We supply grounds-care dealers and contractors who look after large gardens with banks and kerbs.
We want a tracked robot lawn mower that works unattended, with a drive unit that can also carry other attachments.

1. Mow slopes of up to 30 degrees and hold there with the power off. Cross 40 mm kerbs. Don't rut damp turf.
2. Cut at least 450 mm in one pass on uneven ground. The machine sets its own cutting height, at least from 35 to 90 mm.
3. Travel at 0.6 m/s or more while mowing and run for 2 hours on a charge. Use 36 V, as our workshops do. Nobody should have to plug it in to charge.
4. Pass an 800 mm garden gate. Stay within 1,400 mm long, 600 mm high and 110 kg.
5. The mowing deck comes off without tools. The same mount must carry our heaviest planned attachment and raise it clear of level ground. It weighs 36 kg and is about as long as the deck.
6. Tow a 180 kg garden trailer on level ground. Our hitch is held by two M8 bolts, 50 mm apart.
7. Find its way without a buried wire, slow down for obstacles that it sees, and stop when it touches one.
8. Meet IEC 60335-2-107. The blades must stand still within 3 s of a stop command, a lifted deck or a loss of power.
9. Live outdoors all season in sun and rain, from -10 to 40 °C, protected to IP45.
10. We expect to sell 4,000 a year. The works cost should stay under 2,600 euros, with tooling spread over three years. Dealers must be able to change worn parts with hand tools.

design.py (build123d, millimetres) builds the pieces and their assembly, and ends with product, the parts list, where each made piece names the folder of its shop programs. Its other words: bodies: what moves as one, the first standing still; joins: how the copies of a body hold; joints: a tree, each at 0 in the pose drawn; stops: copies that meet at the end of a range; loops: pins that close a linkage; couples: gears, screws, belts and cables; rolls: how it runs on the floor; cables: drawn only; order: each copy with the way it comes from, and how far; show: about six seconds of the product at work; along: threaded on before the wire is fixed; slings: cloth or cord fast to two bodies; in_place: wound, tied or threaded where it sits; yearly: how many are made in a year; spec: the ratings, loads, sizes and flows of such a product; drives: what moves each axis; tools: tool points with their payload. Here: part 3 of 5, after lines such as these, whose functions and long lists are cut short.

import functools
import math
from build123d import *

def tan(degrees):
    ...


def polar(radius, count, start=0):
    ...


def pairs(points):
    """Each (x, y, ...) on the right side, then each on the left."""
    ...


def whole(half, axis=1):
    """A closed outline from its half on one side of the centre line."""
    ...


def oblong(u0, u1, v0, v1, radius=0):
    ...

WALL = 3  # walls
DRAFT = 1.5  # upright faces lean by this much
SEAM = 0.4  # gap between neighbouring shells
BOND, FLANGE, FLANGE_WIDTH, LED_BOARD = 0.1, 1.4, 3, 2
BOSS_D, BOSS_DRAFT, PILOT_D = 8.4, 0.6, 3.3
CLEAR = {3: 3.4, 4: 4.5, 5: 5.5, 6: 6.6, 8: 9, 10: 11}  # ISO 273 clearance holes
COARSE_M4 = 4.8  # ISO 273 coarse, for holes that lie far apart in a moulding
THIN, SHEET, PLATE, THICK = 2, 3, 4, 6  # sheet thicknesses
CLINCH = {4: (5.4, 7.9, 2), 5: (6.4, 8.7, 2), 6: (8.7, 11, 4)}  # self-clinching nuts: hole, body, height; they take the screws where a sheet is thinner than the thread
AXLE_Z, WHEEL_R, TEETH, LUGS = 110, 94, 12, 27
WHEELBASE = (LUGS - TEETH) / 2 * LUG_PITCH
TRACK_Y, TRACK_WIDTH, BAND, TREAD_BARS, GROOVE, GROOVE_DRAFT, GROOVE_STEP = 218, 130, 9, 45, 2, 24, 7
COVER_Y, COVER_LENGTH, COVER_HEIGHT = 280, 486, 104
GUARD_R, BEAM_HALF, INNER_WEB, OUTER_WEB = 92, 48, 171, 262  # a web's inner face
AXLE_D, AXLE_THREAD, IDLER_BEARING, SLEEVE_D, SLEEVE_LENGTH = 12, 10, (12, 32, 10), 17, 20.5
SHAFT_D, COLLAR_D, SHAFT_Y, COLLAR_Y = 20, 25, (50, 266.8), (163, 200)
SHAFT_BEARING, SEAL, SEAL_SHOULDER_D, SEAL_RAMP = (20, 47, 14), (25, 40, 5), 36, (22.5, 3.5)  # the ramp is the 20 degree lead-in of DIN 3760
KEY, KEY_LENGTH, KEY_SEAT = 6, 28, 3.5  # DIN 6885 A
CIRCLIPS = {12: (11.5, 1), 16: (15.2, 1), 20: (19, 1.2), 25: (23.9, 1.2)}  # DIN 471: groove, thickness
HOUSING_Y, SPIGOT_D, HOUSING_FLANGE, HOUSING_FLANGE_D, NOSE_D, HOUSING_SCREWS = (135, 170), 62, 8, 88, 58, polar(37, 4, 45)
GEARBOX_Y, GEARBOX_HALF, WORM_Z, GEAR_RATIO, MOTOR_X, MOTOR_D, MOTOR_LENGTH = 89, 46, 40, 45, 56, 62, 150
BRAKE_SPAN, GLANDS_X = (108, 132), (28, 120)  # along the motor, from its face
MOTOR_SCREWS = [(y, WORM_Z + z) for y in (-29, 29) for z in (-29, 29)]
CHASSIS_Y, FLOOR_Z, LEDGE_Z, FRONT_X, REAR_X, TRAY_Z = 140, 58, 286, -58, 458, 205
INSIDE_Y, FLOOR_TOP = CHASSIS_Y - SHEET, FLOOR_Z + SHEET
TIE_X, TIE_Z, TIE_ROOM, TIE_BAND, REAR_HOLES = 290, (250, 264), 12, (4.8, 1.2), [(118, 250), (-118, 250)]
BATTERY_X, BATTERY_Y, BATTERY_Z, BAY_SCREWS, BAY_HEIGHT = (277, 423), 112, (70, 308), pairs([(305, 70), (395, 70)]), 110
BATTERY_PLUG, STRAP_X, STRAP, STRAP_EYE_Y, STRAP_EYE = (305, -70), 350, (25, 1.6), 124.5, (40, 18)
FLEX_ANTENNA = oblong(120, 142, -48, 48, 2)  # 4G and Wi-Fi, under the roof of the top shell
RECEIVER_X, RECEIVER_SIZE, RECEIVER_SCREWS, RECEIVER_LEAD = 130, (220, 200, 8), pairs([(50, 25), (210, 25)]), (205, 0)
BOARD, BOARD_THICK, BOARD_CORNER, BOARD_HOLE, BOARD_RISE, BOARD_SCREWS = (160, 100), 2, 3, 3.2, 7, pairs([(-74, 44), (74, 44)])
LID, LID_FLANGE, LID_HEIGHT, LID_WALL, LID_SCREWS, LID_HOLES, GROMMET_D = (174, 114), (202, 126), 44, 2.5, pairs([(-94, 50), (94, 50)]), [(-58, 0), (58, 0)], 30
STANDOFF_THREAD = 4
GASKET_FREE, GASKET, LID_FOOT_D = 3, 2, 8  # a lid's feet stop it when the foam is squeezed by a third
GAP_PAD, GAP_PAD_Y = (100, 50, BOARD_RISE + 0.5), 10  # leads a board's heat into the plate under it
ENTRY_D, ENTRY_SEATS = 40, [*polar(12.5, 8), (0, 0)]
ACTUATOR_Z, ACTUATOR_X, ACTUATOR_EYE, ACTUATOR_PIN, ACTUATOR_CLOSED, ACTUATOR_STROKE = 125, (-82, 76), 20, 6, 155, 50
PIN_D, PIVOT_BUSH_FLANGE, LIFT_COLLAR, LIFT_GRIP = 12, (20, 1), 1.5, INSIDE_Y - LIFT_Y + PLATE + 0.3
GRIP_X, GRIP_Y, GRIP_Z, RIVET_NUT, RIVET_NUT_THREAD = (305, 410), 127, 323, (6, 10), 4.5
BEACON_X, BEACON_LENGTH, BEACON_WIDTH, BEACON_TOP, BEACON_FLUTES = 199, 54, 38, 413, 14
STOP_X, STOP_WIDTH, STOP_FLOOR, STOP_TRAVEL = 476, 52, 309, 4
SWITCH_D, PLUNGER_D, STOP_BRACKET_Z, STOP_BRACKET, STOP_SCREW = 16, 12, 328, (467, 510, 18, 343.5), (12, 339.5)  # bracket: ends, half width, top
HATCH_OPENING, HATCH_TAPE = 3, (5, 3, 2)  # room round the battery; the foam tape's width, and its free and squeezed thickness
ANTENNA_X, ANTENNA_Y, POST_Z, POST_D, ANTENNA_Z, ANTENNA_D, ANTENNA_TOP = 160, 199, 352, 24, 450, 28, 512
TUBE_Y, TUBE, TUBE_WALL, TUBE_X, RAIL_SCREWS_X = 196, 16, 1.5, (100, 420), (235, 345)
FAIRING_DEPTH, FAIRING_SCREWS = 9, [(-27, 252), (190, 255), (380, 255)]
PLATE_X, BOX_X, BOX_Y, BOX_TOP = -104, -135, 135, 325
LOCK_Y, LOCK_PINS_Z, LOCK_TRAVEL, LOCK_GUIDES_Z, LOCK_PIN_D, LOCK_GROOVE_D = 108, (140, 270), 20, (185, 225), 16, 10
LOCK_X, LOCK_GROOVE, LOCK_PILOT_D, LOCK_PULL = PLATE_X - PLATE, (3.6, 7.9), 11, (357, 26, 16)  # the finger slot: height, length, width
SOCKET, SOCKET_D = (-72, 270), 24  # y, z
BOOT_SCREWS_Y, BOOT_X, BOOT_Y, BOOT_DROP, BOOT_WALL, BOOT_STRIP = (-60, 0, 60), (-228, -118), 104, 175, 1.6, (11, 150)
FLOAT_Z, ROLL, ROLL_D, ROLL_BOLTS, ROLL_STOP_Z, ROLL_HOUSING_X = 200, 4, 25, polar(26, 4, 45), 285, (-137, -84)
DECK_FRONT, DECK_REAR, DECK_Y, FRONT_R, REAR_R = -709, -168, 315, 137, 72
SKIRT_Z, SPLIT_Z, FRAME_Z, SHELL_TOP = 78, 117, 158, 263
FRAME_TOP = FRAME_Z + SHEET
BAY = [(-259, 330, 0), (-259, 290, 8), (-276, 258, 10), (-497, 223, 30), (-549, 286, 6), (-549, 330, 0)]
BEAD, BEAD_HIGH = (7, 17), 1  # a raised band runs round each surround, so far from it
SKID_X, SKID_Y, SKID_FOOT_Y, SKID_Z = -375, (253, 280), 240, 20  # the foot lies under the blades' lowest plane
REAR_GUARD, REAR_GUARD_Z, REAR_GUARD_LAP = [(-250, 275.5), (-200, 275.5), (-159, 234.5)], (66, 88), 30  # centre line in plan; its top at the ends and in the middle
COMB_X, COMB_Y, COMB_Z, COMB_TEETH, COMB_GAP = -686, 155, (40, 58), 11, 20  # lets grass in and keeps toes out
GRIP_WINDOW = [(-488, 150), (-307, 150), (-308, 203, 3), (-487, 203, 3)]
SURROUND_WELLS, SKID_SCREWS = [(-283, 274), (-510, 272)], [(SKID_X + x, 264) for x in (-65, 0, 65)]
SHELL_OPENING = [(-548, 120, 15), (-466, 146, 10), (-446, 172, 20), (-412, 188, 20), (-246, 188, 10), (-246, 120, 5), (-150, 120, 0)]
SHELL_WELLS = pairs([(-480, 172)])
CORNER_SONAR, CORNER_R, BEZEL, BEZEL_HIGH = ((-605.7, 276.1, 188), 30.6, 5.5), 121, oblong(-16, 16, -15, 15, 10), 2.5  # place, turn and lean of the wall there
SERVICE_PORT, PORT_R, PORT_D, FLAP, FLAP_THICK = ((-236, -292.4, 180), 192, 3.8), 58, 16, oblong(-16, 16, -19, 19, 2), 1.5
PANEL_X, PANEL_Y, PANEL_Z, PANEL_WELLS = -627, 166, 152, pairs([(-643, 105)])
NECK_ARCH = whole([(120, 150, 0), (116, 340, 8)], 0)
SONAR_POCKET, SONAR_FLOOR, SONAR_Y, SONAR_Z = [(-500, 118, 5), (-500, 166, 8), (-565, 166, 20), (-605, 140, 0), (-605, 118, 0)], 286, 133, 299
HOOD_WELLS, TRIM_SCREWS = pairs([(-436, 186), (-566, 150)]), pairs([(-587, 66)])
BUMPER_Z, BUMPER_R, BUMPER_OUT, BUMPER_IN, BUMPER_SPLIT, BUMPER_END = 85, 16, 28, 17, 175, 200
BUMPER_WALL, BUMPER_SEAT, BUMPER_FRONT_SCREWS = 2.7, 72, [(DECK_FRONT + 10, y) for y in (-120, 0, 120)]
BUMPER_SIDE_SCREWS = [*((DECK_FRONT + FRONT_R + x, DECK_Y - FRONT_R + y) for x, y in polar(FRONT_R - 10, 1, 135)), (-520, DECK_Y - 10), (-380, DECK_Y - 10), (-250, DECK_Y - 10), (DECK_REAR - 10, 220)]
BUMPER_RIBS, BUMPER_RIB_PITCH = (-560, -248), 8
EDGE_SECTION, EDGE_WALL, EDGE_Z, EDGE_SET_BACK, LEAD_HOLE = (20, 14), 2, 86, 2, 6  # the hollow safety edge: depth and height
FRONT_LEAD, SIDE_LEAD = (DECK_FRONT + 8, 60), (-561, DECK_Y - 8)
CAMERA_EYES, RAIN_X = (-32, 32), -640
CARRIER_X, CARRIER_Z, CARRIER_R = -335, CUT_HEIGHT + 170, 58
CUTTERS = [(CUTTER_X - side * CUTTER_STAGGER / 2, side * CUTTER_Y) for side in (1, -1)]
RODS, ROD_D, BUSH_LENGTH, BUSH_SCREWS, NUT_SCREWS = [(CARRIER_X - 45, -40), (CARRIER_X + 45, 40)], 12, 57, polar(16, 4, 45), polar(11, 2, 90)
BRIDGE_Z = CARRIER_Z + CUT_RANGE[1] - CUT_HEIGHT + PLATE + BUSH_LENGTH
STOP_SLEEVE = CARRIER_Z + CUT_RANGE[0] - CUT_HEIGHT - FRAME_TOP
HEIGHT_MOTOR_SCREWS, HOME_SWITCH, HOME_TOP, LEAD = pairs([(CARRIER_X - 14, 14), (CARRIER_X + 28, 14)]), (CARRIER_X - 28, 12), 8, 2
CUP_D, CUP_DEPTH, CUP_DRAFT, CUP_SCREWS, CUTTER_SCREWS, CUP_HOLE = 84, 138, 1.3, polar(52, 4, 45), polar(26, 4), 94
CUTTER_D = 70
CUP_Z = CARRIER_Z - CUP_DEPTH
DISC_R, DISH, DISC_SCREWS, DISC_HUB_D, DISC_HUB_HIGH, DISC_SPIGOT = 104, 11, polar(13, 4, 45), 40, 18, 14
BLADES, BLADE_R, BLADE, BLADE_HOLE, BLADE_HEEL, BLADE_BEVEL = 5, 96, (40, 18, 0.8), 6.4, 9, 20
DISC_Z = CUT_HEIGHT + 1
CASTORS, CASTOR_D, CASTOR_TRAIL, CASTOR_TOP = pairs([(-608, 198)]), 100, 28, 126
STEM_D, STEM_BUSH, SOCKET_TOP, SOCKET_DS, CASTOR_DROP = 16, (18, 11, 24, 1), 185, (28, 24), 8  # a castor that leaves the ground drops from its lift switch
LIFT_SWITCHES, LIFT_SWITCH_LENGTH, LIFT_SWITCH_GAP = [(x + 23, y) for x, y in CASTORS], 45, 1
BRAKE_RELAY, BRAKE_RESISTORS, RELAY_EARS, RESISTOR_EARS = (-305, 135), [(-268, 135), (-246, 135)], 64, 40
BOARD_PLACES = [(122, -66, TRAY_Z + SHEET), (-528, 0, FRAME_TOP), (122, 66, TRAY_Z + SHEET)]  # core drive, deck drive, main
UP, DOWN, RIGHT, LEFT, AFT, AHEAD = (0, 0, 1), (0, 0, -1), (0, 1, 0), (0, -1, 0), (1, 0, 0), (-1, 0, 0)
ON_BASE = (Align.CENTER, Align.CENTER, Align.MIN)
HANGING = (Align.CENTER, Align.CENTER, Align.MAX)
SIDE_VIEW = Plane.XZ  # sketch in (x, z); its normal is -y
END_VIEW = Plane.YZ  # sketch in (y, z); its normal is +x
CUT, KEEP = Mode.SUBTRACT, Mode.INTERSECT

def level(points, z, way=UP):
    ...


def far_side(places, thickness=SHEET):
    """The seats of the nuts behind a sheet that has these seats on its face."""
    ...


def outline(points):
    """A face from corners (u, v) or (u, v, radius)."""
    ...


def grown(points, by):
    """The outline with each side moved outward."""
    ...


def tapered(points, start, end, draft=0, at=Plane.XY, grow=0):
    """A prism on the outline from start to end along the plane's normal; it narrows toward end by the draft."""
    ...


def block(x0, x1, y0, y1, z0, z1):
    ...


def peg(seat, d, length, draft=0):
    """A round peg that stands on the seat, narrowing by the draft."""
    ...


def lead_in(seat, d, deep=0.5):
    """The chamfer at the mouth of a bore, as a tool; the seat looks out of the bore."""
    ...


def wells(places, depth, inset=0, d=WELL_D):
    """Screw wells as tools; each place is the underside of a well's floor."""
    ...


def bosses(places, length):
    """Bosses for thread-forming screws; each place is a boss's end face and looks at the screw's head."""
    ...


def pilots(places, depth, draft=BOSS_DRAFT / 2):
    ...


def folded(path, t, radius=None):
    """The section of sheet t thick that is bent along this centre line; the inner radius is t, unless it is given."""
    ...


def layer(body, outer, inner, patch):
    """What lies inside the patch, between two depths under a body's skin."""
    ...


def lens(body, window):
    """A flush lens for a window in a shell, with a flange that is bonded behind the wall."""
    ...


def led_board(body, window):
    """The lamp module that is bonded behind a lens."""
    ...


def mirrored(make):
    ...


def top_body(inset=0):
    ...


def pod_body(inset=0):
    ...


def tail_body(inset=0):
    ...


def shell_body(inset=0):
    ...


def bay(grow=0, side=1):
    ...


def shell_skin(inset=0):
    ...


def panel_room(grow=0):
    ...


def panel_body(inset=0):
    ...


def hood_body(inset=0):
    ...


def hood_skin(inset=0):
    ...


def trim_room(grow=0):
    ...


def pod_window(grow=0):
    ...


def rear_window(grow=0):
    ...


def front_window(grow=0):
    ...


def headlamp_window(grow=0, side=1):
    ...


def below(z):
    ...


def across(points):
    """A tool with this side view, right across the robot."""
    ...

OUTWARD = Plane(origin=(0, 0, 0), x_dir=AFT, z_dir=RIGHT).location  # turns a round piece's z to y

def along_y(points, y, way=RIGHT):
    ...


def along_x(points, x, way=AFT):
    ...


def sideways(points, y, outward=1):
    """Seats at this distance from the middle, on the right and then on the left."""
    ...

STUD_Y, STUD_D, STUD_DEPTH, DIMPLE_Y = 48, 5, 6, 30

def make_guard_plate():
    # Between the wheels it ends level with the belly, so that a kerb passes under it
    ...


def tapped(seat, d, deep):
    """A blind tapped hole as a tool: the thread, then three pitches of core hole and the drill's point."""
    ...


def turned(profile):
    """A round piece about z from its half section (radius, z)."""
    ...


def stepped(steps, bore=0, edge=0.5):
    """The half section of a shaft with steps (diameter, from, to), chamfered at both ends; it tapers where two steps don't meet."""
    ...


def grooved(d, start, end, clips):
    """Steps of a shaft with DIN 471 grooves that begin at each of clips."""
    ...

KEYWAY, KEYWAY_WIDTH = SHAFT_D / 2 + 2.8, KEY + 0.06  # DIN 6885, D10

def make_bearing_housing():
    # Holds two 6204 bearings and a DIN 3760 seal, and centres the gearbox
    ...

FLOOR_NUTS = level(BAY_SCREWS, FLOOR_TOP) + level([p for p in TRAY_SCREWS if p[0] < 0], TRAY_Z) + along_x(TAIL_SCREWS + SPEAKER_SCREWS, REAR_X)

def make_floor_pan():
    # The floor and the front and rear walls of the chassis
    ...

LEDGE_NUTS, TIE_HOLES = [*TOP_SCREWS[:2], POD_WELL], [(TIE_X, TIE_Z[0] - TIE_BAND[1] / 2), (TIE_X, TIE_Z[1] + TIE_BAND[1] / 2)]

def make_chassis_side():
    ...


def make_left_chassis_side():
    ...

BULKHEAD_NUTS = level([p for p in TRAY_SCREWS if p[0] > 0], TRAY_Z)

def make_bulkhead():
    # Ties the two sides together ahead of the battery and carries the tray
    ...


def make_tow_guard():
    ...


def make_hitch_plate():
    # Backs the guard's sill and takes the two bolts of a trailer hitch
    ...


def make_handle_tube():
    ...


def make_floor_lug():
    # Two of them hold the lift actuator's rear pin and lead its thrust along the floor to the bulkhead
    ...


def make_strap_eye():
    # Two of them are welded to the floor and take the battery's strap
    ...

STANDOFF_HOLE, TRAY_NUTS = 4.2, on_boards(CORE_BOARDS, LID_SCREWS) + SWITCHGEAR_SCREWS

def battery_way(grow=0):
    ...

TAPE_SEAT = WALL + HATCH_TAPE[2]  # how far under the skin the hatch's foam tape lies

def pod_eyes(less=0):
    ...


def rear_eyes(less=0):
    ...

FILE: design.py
def make_rear_guard():
    # Welded between the skids: it closes the deck behind the blades, and the module stands on it when it is off the core
    (x0, _), (x1, _), (x2, _) = REAR_GUARD
    low, high = REAR_GUARD_Z
    with BuildPart() as guard:
        add(tapered(folded(whole(REAR_GUARD), SHEET), SKID_Z, low))
        add(tapered(oblong(5 - BUMPER_END, BUMPER_END - 5, low - 10, high, 5), x2 - SHEET / 2, x2 + SHEET / 2, at=END_VIEW))
        add(across([(x0 - 1, REAR_GUARD_LAP), (x1 - 18, REAR_GUARD_LAP), (x1 - 8, SKID_Z), (x0 - 1, SKID_Z)]), mode=CUT)
    return guard.part


def make_front_comb():
    # Hangs on the front bumper's screws
    (tip, root), shelf, pitch = COMB_Z, BUMPER_SEAT - SHEET / 2, (2 * COMB_Y + COMB_GAP) / COMB_TEETH
    with BuildPart() as comb:
        add(tapered(folded([(DECK_FRONT + 3, shelf), (COMB_X, shelf), (COMB_X, tip)], SHEET), -COMB_Y, COMB_Y, at=SIDE_VIEW))
        with BuildSketch(END_VIEW.offset(COMB_X)):
            with Locations((0, tip)):
                with GridLocations(pitch, 0, COMB_TEETH - 1, 1):
                    RectangleRounded(COMB_GAP, 2 * (root - tip), 4)
        extrude(amount=SHEET, both=True, mode=CUT)
        with Locations(*level(BUMPER_FRONT_SCREWS, BUMPER_SEAT)):
            Hole(COARSE_M4 / 2, SHEET + 1)
    return comb.part


def on_wall(place, turn, lean):
    """A seat on an upright wall of the main shell; unturned, it looks to the right."""
    return Pos(place) * Rot(0, 0, turn) * Rot(lean - 90, 0, 0)


def wall_round(radius, rise=0):
    """The rounded corner of a wall under a seat, as a tool."""
    return peg(Pos(0, 40, -radius) * Rot(90, 0, 0), 2 * (radius + rise), 80)


SONAR_D, SONAR_SEAT = 15, 15.25
CORNER_SONARS = [on_wall(place, turn, CORNER_SONAR[2]) for place, turn in zip(pairs(CORNER_SONAR[:1]), (CORNER_SONAR[1], 180 - CORNER_SONAR[1]))]
PORT = on_wall(*SERVICE_PORT)


def make_sensor_bezel():
    with BuildPart() as bezel:
        add(tapered(BEZEL, -2, BEZEL_HIGH, 3))
        add(wall_round(CORNER_R, BOND), mode=CUT)
        add([peg(Pos(0, 0, -1), SONAR_SEAT, 4, -1), peg(Pos(0, 0, BEZEL_HIGH / 2), SONAR_D + 6, 2, -45)], mode=CUT)
    return bezel.part


def make_service_flap():
    # The bead of its plug snaps behind the wall
    with BuildPart() as flap:
        add(tapered(FLAP, -4, FLAP_THICK + 1, 1))
        add(wall_round(PORT_R, FLAP_THICK), mode=KEEP)
        add(wall_round(PORT_R), mode=CUT)
        add(turned([(0, -7), (PORT_D / 2 - 0.5, -7), (PORT_D / 2 + 0.5, -4.6), (PORT_D / 2, -4), (PORT_D / 2, 0.5), (0, 0.5)]))
    return flap.part


def make_main_shell():
    with BuildPart() as shell:
        add(shell_moulding())
        with Locations(*CORNER_SONARS):
            Hole(SONAR_SEAT / 2, 2 * WALL)
        with Locations(PORT):
            Hole(PORT_D / 2, 2 * WALL)
    return shell.part


def shell_beads():
    shoulder = shell_body().translate((0, 0, BEAD_HIGH)) & block(-600, -200, 150, 283, 200, SHELL_TOP)
    bead = (shoulder & tapered(BAY, 200, 270, DRAFT, grow=BEAD[1] + 1)).cut(tapered(BAY, 195, 275, -DRAFT, grow=BEAD[0]), shell_body(WALL / 2))
    return [bead, bead.mirror(Plane.XZ)]

def shell_moulding():
    heads = level(HOOD_WELLS, SHELL_TOP - 1, DOWN)
    with BuildPart() as shell:
        add(shell_skin())
        add([shell_skin(WALL), below(SPLIT_Z + SEAM)], mode=CUT)
        add(shell_beads())
        add(shell_openings(), mode=CUT)
        add([peg(at, BOSS_D, 14, BOSS_DRAFT) for at in heads])
        for points, z, d in ((HOOD_WELLS, SHELL_TOP - 8, PILOT_D), (TRIM_SCREWS, SHELL_TOP - 4, CLEAR[4]), (SHELL_WELLS, FRAME_TOP - 4, COARSE_M4), (pairs(SURROUND_WELLS), FRAME_TOP - 4, 5.5), (pairs(SKID_SCREWS), FRAME_TOP - 4, 13)):
            with Locations(*level(points, z)):
                Hole(d / 2, 9)
    return shell.part


def shell_openings():
    top = tapered(whole(SHELL_OPENING), 225, 280, -1)
    return [panel_room(), top, tapered(oblong(-260, -150, -117, 117), 100, 240, -1)]


def make_surround():
    feet = level(SURROUND_WELLS, FRAME_TOP + WALL)
    with BuildPart() as surround:
        add(surround_skin())
        add(surround_skin(WALL), mode=CUT)
        add(bay(-SEAM).translate((0, 0, -SEAM)), mode=KEEP)
        add([tapered(GRIP_WINDOW, -280, -320, at=SIDE_VIEW), tapered([(-560, 150), (-560, 196), (-522, FRAME_TOP + WALL), (-522, 150)], -284, -320, at=SIDE_VIEW)], mode=CUT)
        add(tapered([(-280, 155), (-255, 180), (-255, 155)], -284, -320, at=SIDE_VIEW), mode=CUT)
        with Locations(*feet):
            Hole(CLEAR[4] / 2, WALL + 1)
    return surround.part


def make_left_surround():
    return mirrored(make_surround)


@functools.cache
def surround_skin(inset=0):
    return shell_body(inset).cut(*wells(level(SURROUND_WELLS, FRAME_TOP + WALL), 100, inset))


@functools.cache
def panel_skin(inset=0):
    return panel_body(inset).cut(*wells(level(PANEL_WELLS, FRAME_TOP), 100, inset))


def rain_seat():
    return peg(Pos(RAIN_X, 0, 225), 12, 40)


def make_front_panel():
    with BuildPart() as panel:
        add(panel_skin())
        add(panel_skin(WALL), mode=CUT)
        add(panel_room(-SEAM), mode=KEEP)
        add([front_window(), headlamp_window(), headlamp_window(side=-1), rain_seat()], mode=CUT)
        with Locations(*level(PANEL_WELLS, FRAME_TOP)):
            Hole(CLEAR[4] / 2, WALL + 1)
    return panel.part


def front_eyes(less=0):
    return [peg(seat, 12.6 - less, 30, -1) for seat in along_x([(y, 221) for y in CAMERA_EYES], -645, AHEAD)]


def make_front_window():
    with BuildPart() as window:
        add(lens(panel_body, front_window))
        add(front_eyes(), mode=CUT)
    return window.part


def make_headlamp():
    return lens(shell_body, headlamp_window)


def make_left_headlamp():
    return mirrored(make_headlamp)


SONARS = along_x([(side * SONAR_Y, SONAR_Z) for side in (1, -1)], SONAR_POCKET[0][0], AHEAD)


def neck_arch():
    return tapered(NECK_ARCH, -222, -190, at=END_VIEW)


def hood_moulding():
    with BuildPart() as hood:
        add(hood_skin())
        add([hood_skin(WALL), below(SHELL_TOP)], mode=CUT)
        add([trim_room(), neck_arch()], mode=CUT)
        with Locations(*level(HOOD_WELLS, SHELL_TOP)):
            Hole(CLEAR[4] / 2, WALL + 1)
    return hood.part


def make_hood():
    with BuildPart() as hood:
        add(hood_moulding())
        with Locations(*SONARS):
            Hole(SONAR_SEAT / 2, 6)
    return hood.part


def make_front_trim():
    # Screwed to the main shell from inside
    feet = level(TRIM_SCREWS, SHELL_TOP, DOWN)
    with BuildPart() as trim:
        add(hood_body())
        add(trim_room(-SEAM), mode=KEEP)
        add([hood_body(WALL), below(SHELL_TOP)], mode=CUT)
        add([boss & hood_body(1) for boss in bosses(feet, 50)])
        add([pilot & hood_body(WALL) for pilot in pilots(feet, 50, BOSS_DRAFT)], mode=CUT)
    return trim.part


BUMPER_BACK = 2.1  # the bumper's inner wall lies on the pan's skirt
EDGE_SEAT = BUMPER_BACK + 2.4


def bumper_section():
    """A soft shell over the safety edge, open below; u runs outward from the skirt."""
    low, high, nose, round_off = BUMPER_Z - BUMPER_R, BUMPER_Z + BUMPER_R, BUMPER_OUT - BUMPER_WALL, BUMPER_R - 2
    return outline([(-BUMPER_IN, BUMPER_SEAT), (-BUMPER_IN, SKIRT_Z), (BUMPER_BACK, SKIRT_Z), (BUMPER_BACK, high), (BUMPER_OUT, high, round_off), (BUMPER_OUT, low, BUMPER_WALL - 0.3), (nose, low),
                    (nose, high - BUMPER_WALL, round_off - BUMPER_WALL), (EDGE_SEAT, high - BUMPER_WALL), (EDGE_SEAT, BUMPER_SEAT)])


def along_front(section, set_back=0):
    """A section, drawn along the skirt's front."""
    return extrude(Plane((DECK_FRONT, 0, 0), x_dir=AHEAD, z_dir=RIGHT) * section, BUMPER_SPLIT - SEAM - set_back, both=True, mode=Mode.PRIVATE)


def along_side(section, set_back=0):
    """A section, drawn along the skirt's right side and round its two corners."""
    with BuildLine(mode=Mode.PRIVATE) as path:
        start = Line((DECK_FRONT, BUMPER_SPLIT + set_back), (DECK_FRONT, DECK_Y - FRONT_R))
        front = RadiusArc(start @ 1, (DECK_FRONT + FRONT_R, DECK_Y), FRONT_R)
        side = Line(front @ 1, (DECK_REAR - REAR_R, DECK_Y))
        rear = RadiusArc(side @ 1, (DECK_REAR, DECK_Y - REAR_R), REAR_R)
        Line(rear @ 1, (DECK_REAR, BUMPER_END + set_back))
    return sweep(Plane(start @ 0, x_dir=AHEAD, z_dir=RIGHT) * section, path.line, mode=Mode.PRIVATE)


def lead_way(place, outward):
    """The way of a safety edge's lead: under the skirt, and up into the pan."""
    return Pos(*place, 0) * Rot(0, 0, outward) * block(-LEAD_HOLE / 2, 8 + EDGE_SEAT + 1, -LEAD_HOLE / 2, LEAD_HOLE / 2, 60, SKIRT_Z)


def bumper_ribs(seat, length):
    """The fine ribs across a bumper's top; the seat lies on the skirt, with y outward."""
    rib = block(-1, 1, BUMPER_BACK + 1, BUMPER_OUT - BUMPER_R + 2, BUMPER_Z + BUMPER_R - 1, BUMPER_Z + BUMPER_R + 0.8)
    return [seat * Pos(k * BUMPER_RIB_PITCH, 0, 0) * rib for k in range(length // BUMPER_RIB_PITCH + 1)]


def make_front_bumper():
    with BuildPart() as bumper:
        add(along_front(bumper_section()))
        add(lead_way(FRONT_LEAD, 180), mode=CUT)
        with Locations(*level(BUMPER_FRONT_SCREWS, SKIRT_Z)):
            Hole(CLEAR[4] / 2, 8)
    return bumper.part


def make_side_bumper():
    start, end = BUMPER_RIBS
    with BuildPart() as bumper:
        add(along_side(bumper_section()))
        add(bumper_ribs(Pos(start, DECK_Y, 0), end - start))
        add(lead_way(SIDE_LEAD, 90), mode=CUT)
        with Locations(*level(BUMPER_SIDE_SCREWS, SKIRT_Z)):
            Hole(CLEAR[4] / 2, 8)
    return bumper.part


def make_left_side_bumper():
    return mirrored(make_side_bumper)


def around(centres, points):
    return [(x + u, y + v) for x, y in centres for u, v in points]


CARRIER_THREADS = around(CUTTERS, CUP_SCREWS) + around(RODS, BUSH_SCREWS) + around([(CARRIER_X, 0)], NUT_SCREWS)


def make_carrier():
    # Carries both cutting motors up and down the guide rods; a motor lifts out through it
    with BuildPart() as carrier:
        with BuildSketch(Plane.XY.offset(CARRIER_Z)):
            with Locations(*CUTTERS):
                Circle(CARRIER_R)
            (x0, y0), (x1, y1) = CUTTERS
            add(outline([(CARRIER_X - 70, -62, 10), (x1 - 35, y1), (CARRIER_X + 70, y1), (CARRIER_X + 70, 62, 10), (x0 + 35, y0 + 15), (x0 - 20, y0 - 35)]))
            for points, d in ((CARRIER_THREADS, 4), (CUTTERS, CUTTER_D + 4), ([*RODS, (CARRIER_X, 0)], ROD_D + 1)):
                with Locations(*points):
                    Circle(d / 2, mode=CUT)
        extrude(amount=PLATE)
    return carrier.part


ROD_THREAD, ROD_LENGTH = 15, BRIDGE_Z - FRAME_TOP
ROD_PROFILE = stepped([(ROD_D, 0, ROD_LENGTH)])


def make_guide_rod():
    # Runs in an LMF12LUU bush
    with BuildPart() as rod:
        add(turned(ROD_PROFILE))
        add([tapped(seat, 6, ROD_THREAD) for seat in level([(0, 0)], 0, DOWN) + level([(0, 0)], ROD_LENGTH)], mode=CUT)
    return rod.part


STOP_SLEEVE_PROFILE = stepped([(SLEEVE_D, 0, STOP_SLEEVE)], ROD_D + 0.2, 0.3)


def make_stop_sleeve():
    # The carrier lands on it at the lowest cut
    with BuildPart() as sleeve:
        add(turned(STOP_SLEEVE_PROFILE))
    return sleeve.part


def make_bridge():
    # Ties the guide rods and steadies the lead screw
    with BuildPart() as bridge:
        with BuildSketch(Plane.XY.offset(BRIDGE_Z)):
            with Locations(*RODS, HOME_SWITCH):
                Circle(14)
            with Locations((CARRIER_X, 0)):
                SlotCenterToCenter(math.dist(*RODS), 74, rotation=math.degrees(math.atan2(RODS[1][1], RODS[1][0] - CARRIER_X)))
            for points, d in ((RODS, CLEAR[6]), ([(CARRIER_X, 0)], 6.4), ([HOME_SWITCH], 8.4)):
                with Locations(*points):
                    Circle(d / 2, mode=CUT)
        extrude(amount=SHEET)
    return bridge.part


def cup_body(inset=0):
    return peg(Pos(0, 0, inset * 4 / 3), CUP_D - 2 * inset, CUP_DEPTH, -CUP_DRAFT)


def make_motor_cup():
    # Keeps grass off a cutting motor and takes its heat
    with BuildPart() as cup:
        add([cup_body(), peg(Pos(0, 0, CUP_DEPTH) * Rot(180, 0, 0), 2 * CARRIER_R, 4, 3)])
        add(cup_body(WALL), mode=CUT)
        fillet(cup.edges().filter_by(GeomType.CIRCLE).filter_by(lambda edge: edge.radius < CUP_D / 2 + 4 and edge.center().Z < CUP_DEPTH - 1), 1.5)
        for points, z, d in (([(0, 0)], 0, 24.2), (CUTTER_SCREWS, 0, CLEAR[4]), (CUP_SCREWS, CUP_DEPTH - 4, CLEAR[4])):
            add([peg(at * Pos(0, 0, -0.1), d, 4.2, -3) for at in level(points, z)], mode=CUT)
    return cup.part


WIPER = (CUP_D + 4.8, CUP_HOLE + 12, 2)


def make_cup_wiper():
    # Narrows the gap round a cup to under 2 mm and strips clippings off it
    with BuildPart() as wiper:
        with BuildSketch():
            Circle(WIPER[1] / 2)
            Circle(WIPER[0] / 2, mode=CUT)
        extrude(amount=WIPER[2])
    return wiper.part


DISC_HUB_STEPS = [(DISC_SPIGOT, -WALL, 0), (DISC_HUB_D, 0, DISC_HUB_HIGH)]
DISC_HUB_PROFILE = stepped(DISC_HUB_STEPS, CLEAR[5])
DISC_HUB_BORE, DISC_THREAD, SET_SCREW_Z = (10.02, 14), 8, 11


def make_disc_hub():
    # Screwed to the motor's shaft, with a set screw on its flat
    with BuildPart() as hub:
        add(turned(DISC_HUB_PROFILE))
        with Locations((0, 0, DISC_HUB_HIGH)):
            Cylinder(DISC_HUB_BORE[0] / 2, DISC_HUB_BORE[1], align=HANGING, mode=CUT)
        add(lead_in(Pos(0, 0, DISC_HUB_HIGH), DISC_HUB_BORE[0]), mode=CUT)
        add([tapped(seat, 4, DISC_THREAD) for seat in level(DISC_SCREWS, 0, DOWN)], mode=CUT)
        add(peg(along_x([(0, SET_SCREW_Z)], 0)[0], 5, DISC_HUB_D), mode=CUT)
    return hub.part


def disc_line(z):
    """The disc's dished section at this height above its underside."""
    rise = DISH - WALL
    return [(DISC_SPIGOT / 2 + 0.1, rise + z), (26 + z / 3, rise + z), (44 + z / 3, z), (DISC_R, z)]


BLADE_PIVOTS, INSERT = polar(BLADE_R, BLADES), (5, 6)


def make_cutting_disc():
    with BuildPart() as disc:
        add(turned(disc_line(0) + disc_line(WALL)[::-1]))
        add([tapered(oblong(46, BLADE_R - 4, -1, 1), 1, 7, 1.5).rotate(Axis.Z, 360 * k / BLADES) for k in range(BLADES)])
        add([peg(at, 11, 7, 1.5) for at in level(BLADE_PIVOTS, 1)])
        with Locations(*BLADE_PIVOTS):
            Hole(INSERT[0] / 2)
        with Locations(*DISC_SCREWS):
            Hole(CLEAR[4] / 2)
    return disc.part


def make_blade():
    half, thick = BLADE[1] / 2, BLADE[2]
    with BuildPart() as blade:
        with BuildSketch(END_VIEW.offset(-BLADE_HEEL)):
            Polygon(*whole([(half, 0), (half - thick / tan(BLADE_BEVEL), thick)], 0), align=None)
        extrude(amount=BLADE[0])
        Hole(BLADE_HOLE / 2)
    return blade.part


# ---------------------------------------------------------------- bought parts

CAP_HEADS = {3: (5.5, 2.5), 4: (7, 3), 5: (8.5, 4), 6: (10, 5), 8: (13, 6)}  # ISO 4762: head, key
NUTS = {6: (10, 7), 8: (13, 9.2), 10: (16, 11.4), 12: (18, 6), 14: (21, 7), 16: (24, 8), 20: (30, 10)}  # across flats, height


def hexagon(flats, start, end):
    return tapered(polar(flats / math.sqrt(3), 6), start, end)


@functools.cache
def make_cap_screw(d, length, head=None):
    across_head, key = CAP_HEADS[d]
    high = head or d
    with BuildPart() as screw:
        add(turned([(0, -length), (0.4 * d, -length), (d / 2, 0.1 * d - length), (d / 2, 0), (across_head / 2, 0), (across_head / 2, 0.9 * high), (across_head / 2 - 0.1 * d, high), (0, high)]))
        add(hexagon(key, 0.45 * high, high), mode=CUT)
    return screw.part


@functools.cache
def make_hex_bolt(d, length):
    with BuildPart() as bolt:
        Cylinder(d / 2, length, align=HANGING)
        add(hexagon(NUTS[d][0], 0, {6: 4, 8: 5.3}[d]))
    return bolt.part


@functools.cache
def make_tapping_screw(length):
    with BuildPart() as screw:
        add(turned([(0, -length), (0.4, -length), (2.1, 3.4 - length), (2.1, 0), (4, 0), (4, 2), (2.6, 3.5), (0, 3.5)]))
        add([block(-2, 2, -0.5, 0.5, 1.6, 4), block(-0.5, 0.5, -2, 2, 1.6, 4)], mode=CUT)
    return screw.part


@functools.cache
def make_shoulder_screw(shoulder, length, d, thread, head):
    with BuildPart() as screw:
        add(turned(stepped([(d, -length - thread, -length), (shoulder, -length, 0), (head[0], 0, head[1])], edge=0.3)))
        add(hexagon(shoulder / 2, head[1] / 3, head[1]), mode=CUT)
    return screw.part


def make_button_screw(d, length):
    rim, high, key = {3: (2.85, 1.65, 2), 8: (7, 4.4, 5)}[d]  # ISO 7380
    with BuildPart() as screw:
        add(turned([(0, -length), (0.4 * d, -length), (d / 2, 0.1 * d - length), (d / 2, 0), (rim, 0), (rim, 0.16 * high), (0.83 * rim, 0.64 * high), (0.46 * rim, high), (0, high)]))
        add(hexagon(key, 0.4 * high, high), mode=CUT)
    return screw.part


def make_set_screw():
    with BuildPart() as screw:
        Cylinder(2.5, 12, align=HANGING)
        add(hexagon(2.5, -3, 0), mode=CUT)
    return screw.part


@functools.cache
def make_nut(d):
    flats, high = NUTS[d]
    with BuildPart() as nut:
        add(hexagon(flats, 0, 0.74 * high if d <= 10 else high))
        Cylinder(0.47 * flats, high, align=ON_BASE)
        Hole(d / 2)
    return nut.part


@functools.cache
def make_plain_nut(flats, high):
    """An M8 thin nut or weld nut."""
    with BuildPart() as nut:
        add(hexagon(flats, 0, high))
        Hole(8 / 2)
    return nut.part


@functools.cache
def make_ring(bore, outside, high):
    """A washer, spacer, bearing ring, seal, magnet or insert."""
    with BuildPart() as ring:
        Cylinder(outside / 2, high, align=ON_BASE)
        if bore:
            Hole(bore / 2)
    return ring.part


CIRCLIP_LUGS = {12: (3.3, 3.4, 3.3, 1.7, 1.8), 16: (3.7, 3.6, 3.4, 1.7, 2.2), 20: (4, 4, 3.6, 2, 2.6), 25: (4.4, 4, 4.2, 2, 3)}  # DIN 471: height, width, gap, hole; width of the back


def make_circlip(d):
    (groove, thick), (high, wide, gap, hole, back) = CIRCLIPS[d], CIRCLIP_LUGS[d]
    inner, across_lugs = groove / 2, (gap + wide) / 2
    with BuildPart() as ring:
        with BuildSketch() as flat:
            with Locations((0, 0.2 * back)):
                Circle(inner + 0.8 * back)
            with Locations((-across_lugs, -0.6 * inner), (across_lugs, -0.6 * inner)):
                Rectangle(wide, inner + high, align=(Align.CENTER, Align.MAX))
            Circle(inner + high, mode=KEEP)
            Circle(inner, mode=CUT)
            Rectangle(gap, inner + 2 * high, align=(Align.CENTER, Align.MAX), mode=CUT)
            fillet(flat.vertices(), 0.15 * back)
            down = math.sqrt((inner + high - hole) ** 2 - across_lugs**2)
            with Locations((-across_lugs, -down), (across_lugs, -down)):
                Circle(hole / 2, mode=CUT)
        extrude(amount=thick)
    return ring.part


def make_e_clip(groove, outside, thick):
    with BuildPart() as clip:
        add(make_ring(groove, outside, thick))
        add(block(0, outside, -groove / 8, groove / 8, -1, 3), mode=CUT)
    return clip.part


@functools.cache
def make_bush(bore, outside, length, flange_d, flange):
    """A flanged bush: the flange stands on z = 0, the sleeve hangs below."""
    with BuildPart() as bush:
        Cylinder(flange_d / 2, flange, align=ON_BASE)
        Cylinder(outside / 2, length, align=HANGING)
        Hole(bore / 2)
    return bush.part


def make_clinch_nut(d):
    return make_bush(d, CLINCH[d][0], 0.9, *CLINCH[d][1:])


def make_track_stud():
    return turned(stepped([(STUD_D + 1.5, 0, 1), (STUD_D, 1, STUD_DEPTH - 0.3)], edge=0.3))


@functools.cache
def make_clevis_pin(d, grip, groove, clip):
    with BuildPart() as pin:
        add(turned(stepped([(d, -grip - clip - 2.5, -grip - clip - 0.1), (groove, -grip - clip - 0.1, -grip), (d, -grip, 0), (1.6 * d, 0, 3)], edge=0.4)))
    return pin.part


def make_shaft_seal():
    lip, rim, wide = SEAL[0] / 2, SEAL[1] / 2, SEAL[2]
    return turned([(lip, 1.5), (lip + 1.5, 1.5), (lip + 1.5, wide - 2), (rim - 2, wide - 2), (rim - 2, 0), (rim, 0), (rim, wide), (lip, wide)])


def make_insert():
    with BuildPart() as insert:
        Cylinder(INSERT[0] / 2, INSERT[1], align=HANGING)
        Hole(4 / 2)
    return insert.part


def make_rivet_nut():
    # Takes a hatch screw; drawn as set in its hole, without the collar that folds behind the wall
    with BuildPart() as nut:
        add(turned(stepped([(RIVET_NUT[0] + 0.04, -RIVET_NUT[1], 0), (9, 0, 1)], 4, 0.2)))
        with Locations((0, 0, RIVET_NUT_THREAD - RIVET_NUT[1])):
            Cylinder(4.7 / 2, RIVET_NUT[1], align=ON_BASE, mode=CUT)
    return nut.part


def make_key():
    with BuildPart() as key:
        with BuildSketch(Plane.XZ.offset(SHAFT_D / 2 - KEY_SEAT)):
            SlotOverall(KEY_LENGTH, KEY, rotation=90)
        extrude(amount=KEY)
    return key.part


def make_cover_standoff():
    high = COVER_Y - OUTER_WEB - SHEET
    with BuildPart() as standoff:
        add(hexagon(7, 0, high))
        Cylinder(2, 8, align=HANGING)
        with Locations((0, 0, high)):
            Cylinder(2, 9, align=HANGING, mode=CUT)
    return standoff.part


def make_board_standoff():
    # Blind, so that no water passes under the lid; drawn without the hexagon that sinks into the sheet
    with BuildPart() as standoff:
        Cylinder(STANDOFF_HOLE / 2, SHEET + BOARD_RISE, align=ON_BASE)
        with Locations((0, 0, SHEET + BOARD_RISE)):
            Hole(3 / 2, STANDOFF_THREAD)
    return standoff.part


@functools.cache
def make_grommet(d):
    r, rim = d / 2, d / 2 + min(2, d / 10)
    return turned([(r - 3, -SHEET - 2), (rim, -SHEET - 2), (rim, -SHEET), (r, -SHEET), (r, 0), (rim, 0), (rim, 2), (r - 3, 2)])


def make_cable_entry(cables):
    """A split rubber entry that seals each cable and relieves it of strain."""
    r = ENTRY_D / 2
    with BuildPart() as entry:
        add(turned([(0, -LID_WALL - 1.5), (r + 2, -LID_WALL - 1.5), (r + 2, -LID_WALL), (r + 0.4, -LID_WALL), (r + 0.4, 0), (r + 2, 0), (r + 2, 2), (0, 2)]))
        for seat, d in zip(ENTRY_SEATS, cables):
            if d:
                with Locations(seat):
                    Hole(d / 2)
    return entry.part


def make_cable_tie():
    """Drawn closed, through two holes in the right chassis side."""
    (wide, thick), room = TIE_BAND, oblong(INSIDE_Y - TIE_ROOM, CHASSIS_Y, *TIE_Z, 0.4)
    with BuildPart() as tie:
        add([tapered(room, TIE_X - wide / 2, TIE_X + wide / 2, at=END_VIEW, grow=thick), block(TIE_X - 4, TIE_X + 4, INSIDE_Y - TIE_ROOM - 6, INSIDE_Y - TIE_ROOM, *(sum(TIE_Z) / 2 + z for z in (-4, 4)))])
        add(tapered(room, TIE_X - wide, TIE_X + wide, at=END_VIEW), mode=CUT)
    return tie.part


def make_gap_pad():
    with BuildPart() as pad:
        Box(*GAP_PAD, align=ON_BASE)
    return pad.part


# Track gear motor: about the middle of the gearbox, its output along y
WORM = along_x([(0, WORM_Z)], 0)[0]
GEARBOX_FACE = INSIDE_Y - GEARBOX_Y


def make_track_gearbox():
    with BuildPart() as box:
        add(tapered(oblong(-GEARBOX_HALF, GEARBOX_HALF, -GEARBOX_HALF, GEARBOX_HALF, 14), -36, 36, at=SIDE_VIEW))
        add([peg(OUTWARD * Pos(0, 0, -GEARBOX_FACE), 86, 2 * GEARBOX_FACE), peg(WORM * Pos(0, 0, -GEARBOX_HALF), 52, GEARBOX_HALF + MOTOR_X)])
        add(tapered(oblong(-35, 35, WORM_Z - 35, WORM_Z + 35, 6), MOTOR_X - 8, MOTOR_X, at=END_VIEW))
        add([peg(OUTWARD * Pos(0, 0, -60), 32.4, 120), peg(OUTWARD * Pos(0, 0, -12), 63, 24), peg(WORM * Pos(0, 0, -40), 18.4, 100)], mode=CUT)
        for side in (1, -1):
            face = along_y([(0, 0)], side * GEARBOX_FACE, (0, -side, 0))[0]
            add([peg(face, SPIGOT_D + 0.1, INSIDE_Y - HOUSING_Y[0]), *(peg(at, 6, 14) for at in along_y(HOUSING_SCREWS, side * GEARBOX_FACE, (0, -side, 0)))], mode=CUT)
        add([peg(at, 5, 8) for at in along_x(MOTOR_SCREWS, MOTOR_X, AHEAD)], mode=CUT)
    return box.part


def make_track_gearbox_wheel():
    with BuildPart() as wheel:
        add([peg(OUTWARD * Pos(0, 0, -42), 32, 84), peg(OUTWARD * Pos(0, 0, -11.8), 61, 23.6)])
        add([peg(OUTWARD * Pos(0, 0, -45), SHAFT_D + 0.03, 90), block(-KEY / 2, KEY / 2, -45, 45, 0, KEYWAY)], mode=CUT)
    return wheel.part


def motor_stub(grow=0):
    return peg(WORM * Pos(0, 0, MOTOR_X - 24), 11 + grow, 24) - block(0, MOTOR_X - 2, -10, 10, WORM_Z + 4.5 + grow / 2, WORM_Z + 10)


def make_track_gearbox_worm():
    with BuildPart() as worm:
        add(peg(WORM * Pos(0, 0, -39.8), 18, MOTOR_X + 37.8))
        add(motor_stub(0.03), mode=CUT)
    return worm.part


def make_track_motor():
    # With its brake and its encoder's cover behind it
    with BuildPart() as motor:
        add(tapered(oblong(-35, 35, WORM_Z - 35, WORM_Z + 35, 6), MOTOR_X, MOTOR_X + 6, at=END_VIEW))
        add([peg(WORM * Pos(0, 0, MOTOR_X), d, length) for d, length in ((MOTOR_D, BRAKE_SPAN[0]), (MOTOR_D - 2, BRAKE_SPAN[1]), (MOTOR_D - 10, MOTOR_LENGTH))])
        add([peg(Pos(MOTOR_X + x, 0, WORM_Z + 28), 14, 8) for x in GLANDS_X])
        add([peg(WORM * Pos(0, 0, MOTOR_X + x), d, length) for x, d, length in ((0, 11.3, MOTOR_LENGTH - 8), (16, 33, 76), (BRAKE_SPAN[0] + 2, 46, 4))], mode=CUT)
        add([peg(at, CLEAR[5], 6) for at in along_x(MOTOR_SCREWS, MOTOR_X)], mode=CUT)
    return motor.part


def make_track_motor_rotor():
    with BuildPart() as rotor:
        add([motor_stub(), peg(WORM * Pos(0, 0, MOTOR_X), 11, MOTOR_LENGTH - 9), peg(WORM * Pos(0, 0, MOTOR_X + 16.2), 32, 75.6), peg(WORM * Pos(0, 0, MOTOR_X + BRAKE_SPAN[0] + 2.2), 45, 3.6)])
    return rotor.part


# Lift actuator: the rear pin is its origin, the rod points to +z, the motor lies at -x
def make_lift_actuator():
    with BuildPart() as housing:
        with BuildSketch(Plane.XY.offset(14)):
            with Locations((-19, 0)):
                SlotCenterToCenter(38, 44)
        extrude(amount=30)
        add([block(-10, 10, -ACTUATOR_EYE / 2, ACTUATOR_EYE / 2, 0, 15), peg(OUTWARD * Pos(0, 0, -ACTUATOR_EYE / 2), 20, ACTUATOR_EYE)])
        add([peg(Pos(0, 0, 44), 33, 94), peg(Pos(0, 0, 124), 36, 14), peg(Pos(-38, 0, 44), 34, 58)])
        add([peg(Pos(0, 0, 42), 20.3, 100), peg(OUTWARD * Pos(0, 0, -15), ACTUATOR_PIN + 0.2, 30)], mode=CUT)
    return housing.part


def make_lift_actuator_rod():
    with BuildPart() as rod:
        add(turned(stepped([(20, 44, ACTUATOR_CLOSED + 10)], edge=2)))
        add(peg(Pos(0, -15, ACTUATOR_CLOSED) * OUTWARD, ACTUATOR_PIN + 0.2, 30), mode=CUT)
    return rod.part


def make_battery():
    (x0, x1), (z0, z1) = BATTERY_X, BATTERY_Z
    with BuildPart() as battery:
        add(tapered(oblong(x0, x1, -BATTERY_Y, BATTERY_Y, 8), z0, z1))
        handle = oblong(STRAP_X + 18, x1 - 8, -60, 60, 10)  # it folds flat
        add(tapered(handle, z1, z1 + 8) - tapered(handle, z1, z1 + 8, grow=-8))
        add(peg(Pos(*BATTERY_PLUG, z1 - 14), 22, 14), mode=CUT)
    return battery.part


def make_battery_strap():
    """Drawn tight over the battery; each end is sewn round the bar of an eye."""
    (wide, thick), bar, top = STRAP, FLOOR_TOP + STRAP_EYE[1] / 2 + 2, BATTERY_Z[1]
    inner, outer = (STRAP_EYE_Y + side * (SHEET + thick) / 2 for side in (-1, 1))
    path = whole([(outer, bar + 25), (outer, bar - thick / 2), (inner, bar - thick / 2), (inner, FLOOR_TOP + BAY_HEIGHT), (BATTERY_Y + thick / 2, top + thick / 2)], 0)
    with BuildPart() as strap:
        add(tapered(folded(path, thick, 0.1), STRAP_X - wide / 2, STRAP_X + wide / 2, at=END_VIEW))
        add(tapered(oblong(STRAP_X - wide / 2 - 3, STRAP_X + wide / 2 + 3, 20, 60, 3), top + thick / 2, top + 12))  # cam buckle
    return strap.part


def make_hatch_tape():
    """Drawn at its free thickness, as it lies round the top shell's opening."""
    wide, free, _ = HATCH_TAPE
    return layer(top_body, TAPE_SEAT - free, TAPE_SEAT, battery_way(wide)) - battery_way()


def make_flex_antenna():
    return layer(top_body, WALL + BOND, WALL + 1, tapered(FLEX_ANTENNA, 380, 410))


def make_battery_plug():
    with BuildPart() as plug:
        Cylinder(11, 13, align=HANGING)
        add(tapered(oblong(-26, 18, -18, 18, 6), 0, 24))
    return plug.part


def make_charging_receiver():
    length, width, thick = RECEIVER_SIZE
    with BuildPart() as pad:
        add(tapered(oblong(RECEIVER_X - length / 2, RECEIVER_X + length / 2, -width / 2, width / 2, 25), FLOOR_Z, FLOOR_Z - thick, 20))
        add(peg(Pos(*RECEIVER_LEAD, FLOOR_Z), 13, 10))
        add([peg(at, 4, 6.5) for at in level(RECEIVER_SCREWS, FLOOR_Z, DOWN)], mode=CUT)
    return pad.part


def eared(body, pitch):
    """A bought unit on a foot with two screw holes along y."""
    with BuildPart() as unit:
        with BuildSketch():
            SlotCenterToCenter(pitch, 12, rotation=90)
        extrude(amount=3)
        add(body)
        with GridLocations(0, pitch, 1, 2):
            Hole(CLEAR[4] / 2)
    return unit.part


def make_contactor():
    return eared([peg(Pos(), 40, 48), peg(Pos(0, -10, 48), 9, 8), peg(Pos(0, 10, 48), 9, 8)], 54)


def make_fuse_holder():
    return eared([tapered(oblong(-24, 24, -20, 20, 3), 0, 26)], 54)


def make_brake_relay():
    return eared([tapered(oblong(-17, 17, -26, 26, 3), 0, 28)], RELAY_EARS)


def make_brake_resistor():
    return eared([tapered(oblong(-8, 8, -14, 14, 2), 0, 14)], RESISTOR_EARS)


def make_speaker():
    return eared([peg(Pos(), 50, 12) - peg(Pos(0, 0, 7), 30, 5, -55)], 62)


def make_stop_switch():
    with BuildPart() as switch:
        add(turned(stepped([(SWITCH_D - 2, -44, -16), (SWITCH_D, -16, 0), (22, 0, 10)])))
        add(peg(Pos(0, 0, -12), PLUNGER_D + 0.2, 22), mode=CUT)
    return switch.part


def make_stop_plunger():
    with BuildPart() as plunger:
        add(turned(stepped([(PLUNGER_D, STOP_TRAVEL - 12, STOP_BRACKET_Z - STOP_FLOOR)], edge=0.3)))
        with Locations((0, 0, STOP_BRACKET_Z - STOP_FLOOR)):
            Hole(4 / 2, 8)
    return plunger.part


def make_power_button():
    return turned(stepped([(10, -24, -14), (12, -14, 0), (17, 0, 3), (10, 3, 5)]))


def make_module_socket():
    with BuildPart() as socket:
        add(turned(stepped([(SOCKET_D - 4, -20, -PLATE), (SOCKET_D, -PLATE, 0), (30, 0, 3), (SOCKET_D, 3, 14)])))
        add(peg(Pos(0, 0, 2), 18, 12), mode=CUT)
    return socket.part


def make_module_plug():
    return turned(stepped([(18, 3, 14), (28, 14, 34), (16, 34, 48)]))


def make_antenna():
    with BuildPart() as antenna:
        add(turned(stepped([(ANTENNA_D, 0, ANTENNA_TOP - ANTENNA_Z)], edge=1.2)))
        Cylinder(14 / 2, 11, align=ON_BASE, mode=CUT)
    return antenna.part


def make_stub_antenna():
    return turned([(0, -8), (4, -8), (4, 0), (9, 0), (9, 12), (6, 16), (6, 42), (3, 50), (0, 50)])


def camera(body, window, eyes, depth):
    """A camera module that is bonded behind its window, with its lens barrels."""
    with BuildPart() as module:
        add(layer(body, WALL + FLANGE + BOND, depth, window(-1)))
        add([(eye & body(0.5)) - body(depth - 1) for eye in eyes])
    return module.part


def make_side_camera():
    return camera(pod_body, pod_window, pod_eyes(0.3), 12)


def make_left_side_camera():
    return mirrored(make_side_camera)


def make_front_camera():
    return camera(panel_body, front_window, front_eyes(0.3), 12)


def make_rear_camera():
    return camera(tail_body, rear_window, rear_eyes(0.3), 8)


def make_lamp_module(body, window, side):
    with BuildPart() as module:
        add(led_board(body, functools.partial(window, side=side)))
    return module.part

def make_beacon_leds():
    with BuildPart() as module:
        with Locations((BEACON_X, 0, BEACON_TOP - 2 - BOND)):
            Box(26, 16, 5, align=HANGING)
    return module.part


def make_rain_sensor():
    return layer(panel_body, -0.6, 4.5, peg(Pos(RAIN_X, 0, 225), 11.9, 40))


def make_sonar():
    return turned(stepped([(SONAR_D, -16, 1.5)], edge=0.8))


def edge_section():
    """The safety edge about its own mid-height: its flat foot is bonded to the bumper's inner wall, its hollow nose looks outward."""
    deep, high = EDGE_SECTION
    skin = whole([(EDGE_SEAT, high / 2), (EDGE_SEAT + deep, high / 2, high / 2 - 0.5)])
    return outline(skin) - outline(grown(skin, -EDGE_WALL))


def make_front_safety_edge():
    with BuildPart() as edge:
        add(along_front(edge_section(), EDGE_SET_BACK))
    return edge.part


def make_side_safety_edge():
    """Drawn as it lies in the right bumper."""
    with BuildPart() as edge:
        add(along_side(edge_section(), EDGE_SET_BACK))
    return edge.part


# Height drive: the lead screw is the z axis, and the gearbox stands on z = 0
def make_height_motor():
    with BuildPart() as motor:
        add([tapered(oblong(-20, 38, -20, 20, 4), 0, 30), peg(along_x([(0, 16)], 38)[0], 31, 52)])
        add([peg(Pos(0, 0, 6), 8.2, 24), peg(Pos(0, 0, 10), 26, 10), *(peg(Pos(x - CARRIER_X, y, 0), 4, 7) for x, y in HEIGHT_MOTOR_SCREWS)], mode=CUT)
    return motor.part


def make_lead_screw():
    top = BRIDGE_Z - FRAME_TOP
    return turned(stepped([(8, 6.2, 10.1), (25, 10.1, 19.9), (8, 19.9, 31), (10, 31, top - 1), (6, top - 1, top + 5)]))


def flanged(bore, body_d, length, flange_d, flange, holes):
    with BuildPart() as unit:
        Cylinder(flange_d / 2, flange, align=ON_BASE)
        Cylinder(body_d / 2, length, align=ON_BASE)
        Hole(bore / 2)
        with Locations(*holes):
            Hole(CLEAR[4] / 2)
    return unit.part


def make_lead_nut():
    return flanged(10.05, 14, 20, 30, 5, NUT_SCREWS)


def make_linear_bush():
    return flanged(ROD_D + 0.02, 21, BUSH_LENGTH, 42, 6, BUSH_SCREWS)


def make_home_switch():
    with BuildPart() as switch:
        add(turned(stepped([(8, 1 - BUSH_LENGTH, HOME_TOP)])))
    return switch.part


def make_lift_switch():
    return turned(stepped([(8, 0, LIFT_SWITCH_LENGTH)]))


# Cutting motor: its face stands on z = 0
def make_cutting_motor():
    with BuildPart() as motor:
        add(turned(stepped([(24, -3, 0), (CUTTER_D, 0, 76), (40, 76, 84), (14, 84, 92)], edge=0.4)))
        add([peg(Pos(0, 0, -3), 10.3, 80), peg(Pos(0, 0, 16), 37, 46), *(peg(at, 4, 9) for at in level(CUTTER_SCREWS, 0))], mode=CUT)
    return motor.part


ROTOR_END = -4 - (CUP_Z - DISC_Z - DISH - DISC_HUB_HIGH) - DISC_HUB_BORE[1]


def make_cutting_rotor():
    with BuildPart() as rotor:
        add(turned(stepped([(10, ROTOR_END, 16.2), (36, 16.2, 61.8), (10, 61.8, 76)])))
        add([block(4.5, 6, -5, 5, ROTOR_END, ROTOR_END + 13), peg(Pos(0, 0, ROTOR_END), 5, 12)], mode=CUT)
    return rotor.part


# Castor: the top of its swivel head is z = 0, and the wheel trails at +x
CASTOR_AXLE = (CASTOR_TRAIL, CASTOR_D / 2 - CASTOR_TOP)
STEM_CLIP = SOCKET_TOP + STEM_BUSH[3] + CASTOR_DROP - CASTOR_TOP


def make_castor_stem():
    with BuildPart() as stem:
        add(turned(stepped([(18, -17, -14.2), (12, -14.2, -5.3), (58, -5.3, 0), *grooved(STEM_D, 0, STEM_CLIP + 4, [STEM_CLIP])], edge=1)))
    return stem.part


def make_castor_fork():
    x, z = CASTOR_AXLE
    with BuildPart() as fork:
        add(tapered(folded([(-20.5, z - 15), (-20.5, -12.5), (20.5, -12.5), (20.5, z - 15)], 3), -35, 60, at=END_VIEW))
        add(across([(-28, -10), (28, -10), (x + 16, z - 14, 12), (x - 12, z - 14, 12), (-28, -22)]), mode=KEEP)
        add([peg(Pos(0, 0, -11), 58, 5.5, 20), peg(Pos(x, -28, z) * OUTWARD, 8, 56)])
        add([Pos(x, y, z) * OUTWARD * hexagon(13, 0, 6) for y in (-28, 22)])
        add(peg(Pos(0, 0, -15), 12.2, 12), mode=CUT)
    return fork.part


def make_castor_wheel():
    r = CASTOR_D / 2
    with BuildPart() as wheel:
        with BuildSketch(Plane.XZ):
            add(outline(whole([(4.1, 18.8), (10, 18.8), (10, 6), (33, 6), (37, 16), (r, 16, 7)])))
        revolve(axis=Axis.Z)
    return wheel.part


# ---------------------------------------------------------------- assembly


def on(frames, places):
    return [frame * place for frame in frames for place in places]


HERE = Location()
UNITS = [Pos(0, 0, AXLE_Z), Pos(0, 0, AXLE_Z) * Rot(180, 0, 0)]  # right and left track unit
FLIP, UPRIGHT = Rot(180, 0, 0), SIDE_VIEW.location
SPROCKET, IDLER = Pos(0, TRACK_Y, 0) * OUTWARD, Pos(WHEELBASE, TRACK_Y, 0) * OUTWARD
GEAR_MOTORS = [Pos(0, side * GEARBOX_Y, AXLE_Z) for side in (1, -1)]
IDLER_BEARINGS = [IDLER * Pos(0, 0, z) for z in (-SLEEVE_LENGTH / 2 - IDLER_BEARING[2], SLEEVE_LENGTH / 2)]
SHAFT_BEARINGS = along_y([(0, 0)], HOUSING_Y[0]) + along_y([(0, 0)], HOUSING_Y[0] + SHAFT_BEARING[2])
WEB_FACE, LUG_Y = OUTER_WEB + SHEET, ACTUATOR_EYE / 2 + 0.5 + PLATE / 2
ACTUATOR = Plane((ACTUATOR_X[1], 0, ACTUATOR_Z), x_dir=UP, z_dir=AHEAD).location
ROLL_AXIS, SOCKET_SEAT = along_x([(0, FLOAT_Z)], 0)[0], along_x([SOCKET], PLATE_X)[0]
TABS = [Pos(LOCK_X - SHEET / 2, side * LOCK_Y, 0) * Rot(0, 0, 90 - 90 * side) * END_VIEW.location for side in (1, -1)]
BOARDS, ANTENNAS = [Pos(place) for place in BOARD_PLACES], pairs([(ANTENNA_X, ANTENNA_Y)])
DISCS, CASTOR_SEATS = level(CUTTERS, DISC_Z), level(CASTORS, CASTOR_TOP)
SIDE_NUTS = [sideways(FAIRING_SCREWS, CHASSIS_Y)[3 * lot:3 * lot + 3] + level(pairs(LEDGE_NUTS), LEDGE_Z)[3 * lot:3 * lot + 3] for lot in (0, 1)]
ENTRY_PLACES = on(BOARDS, level(LID_HOLES, GASKET + LID_HEIGHT))
LIFT_NUT_Y, SKID_TOP, SKIDS = INSIDE_Y - LIFT_GRIP, FRAME_Z - WALL, [Pos(SKID_X, 0, 0) * Rot(0, 0, turn) for turn in (0, 180)]
SIDE_BUMPER_SCREWS = pairs(BUMPER_SIDE_SCREWS)
STRIP_SEAT = BOX_TOP + BOOT_WALL - 0.25  # the strips squeeze the boot
M8_WASHER, SMALL_WASHER, LARGE_WASHER, WAVE_WASHER = (8.4, 16, 1.6), (4.3, 8, 0.5), (4.3, 12, 1), (6.4, 12, 0.5)  # ISO 7089, ISO 7092, ISO 7093, DIN 137
GUIDE_SHOULDER, BLADE_SHOULDER = SHEET + 0.7, BLADE[2] + 0.4


def both(places):
    return on(UNITS, places)


def placed(piece, places):
    return [place * piece for place in places]


if __name__ == "__main__":
    m4x8, m4x10, m6x16 = (make_cap_screw(d, length) for d, length in ((4, 8), (4, 10), (6, 16)))
    clinch_nut, thin_nut = make_clinch_nut(4), make_plain_nut(13, 4)
    assembly = Compound(children=[
        HERE * make_floor_pan(),  # Floor pan-1
        HERE * make_chassis_side(),  # Right chassis side-1
        HERE * make_left_chassis_side(),  # Left chassis side-1
        HERE * make_bulkhead(),  # Bulkhead-1
        HERE * make_tow_guard(),  # Tow guard-1
        HERE * make_hitch_plate(),  # Hitch plate-1
        *placed(clinch_nut, far_side(FLOOR_NUTS)),  # Floor pan nut
        *placed(clinch_nut, far_side(sum(SIDE_NUTS, []))),  # Chassis side nut
        *placed(clinch_nut, far_side(BULKHEAD_NUTS)),  # Bulkhead nut
        *placed(make_grommet(GROMMET_D), along_x(REAR_HOLES, REAR_X)),  # Rear wall grommet
        *placed(make_cable_tie(), [HERE, Pos(2 * TIE_X, 0, 0) * Rot(0, 0, 180)]),  # Cable tie
        *placed(make_handle_tube(), level(pairs([(0, TUBE_Y)]), LEDGE_Z - SHEET - TUBE / 2)),  # Carrying tube
        *placed(make_floor_lug(), [Pos(ACTUATOR_X[1], y, ACTUATOR_Z) * UPRIGHT for y in (LUG_Y, -LUG_Y)]),  # Floor lug
        *placed(make_strap_eye(), [Pos(STRAP_X, side * STRAP_EYE_Y, FLOOR_TOP) * UPRIGHT for side in (1, -1)]),  # Strap eye
        HERE * make_charging_receiver(),  # Charging receiver-1
        *placed(m4x8, level(RECEIVER_SCREWS, FLOOR_TOP)),  # Receiver screw
        *placed(make_track_gearbox(), GEAR_MOTORS),  # Track gearbox
        *placed(make_track_gearbox_wheel(), both([Pos(0, GEARBOX_Y, 0)])),  # Gearbox wheel
        *placed(make_track_gearbox_worm(), GEAR_MOTORS),  # Gearbox worm
        *placed(make_track_motor(), GEAR_MOTORS),  # Track motor
        *placed(make_track_motor_rotor(), GEAR_MOTORS),  # Track motor rotor
        *placed(make_cap_screw(5, 12), on(GEAR_MOTORS, along_x(MOTOR_SCREWS, MOTOR_X + 6))),  # Track motor screw
        *placed(make_guard_plate(), [UNITS[0], Pos(0, -2 * CHASSIS_Y - THIN, AXLE_Z)]),  # Guard plate
        *placed(make_bearing_housing(), both([OUTWARD])),  # Bearing housing
        *placed(make_ring(28.6, *SHAFT_BEARING[1:]), both(SHAFT_BEARINGS)),  # Shaft bearing 2RS outer ring
        *placed(make_ring(SHAFT_D, 28.6, SHAFT_BEARING[2]), both(SHAFT_BEARINGS)),  # Shaft bearing 2RS inner ring
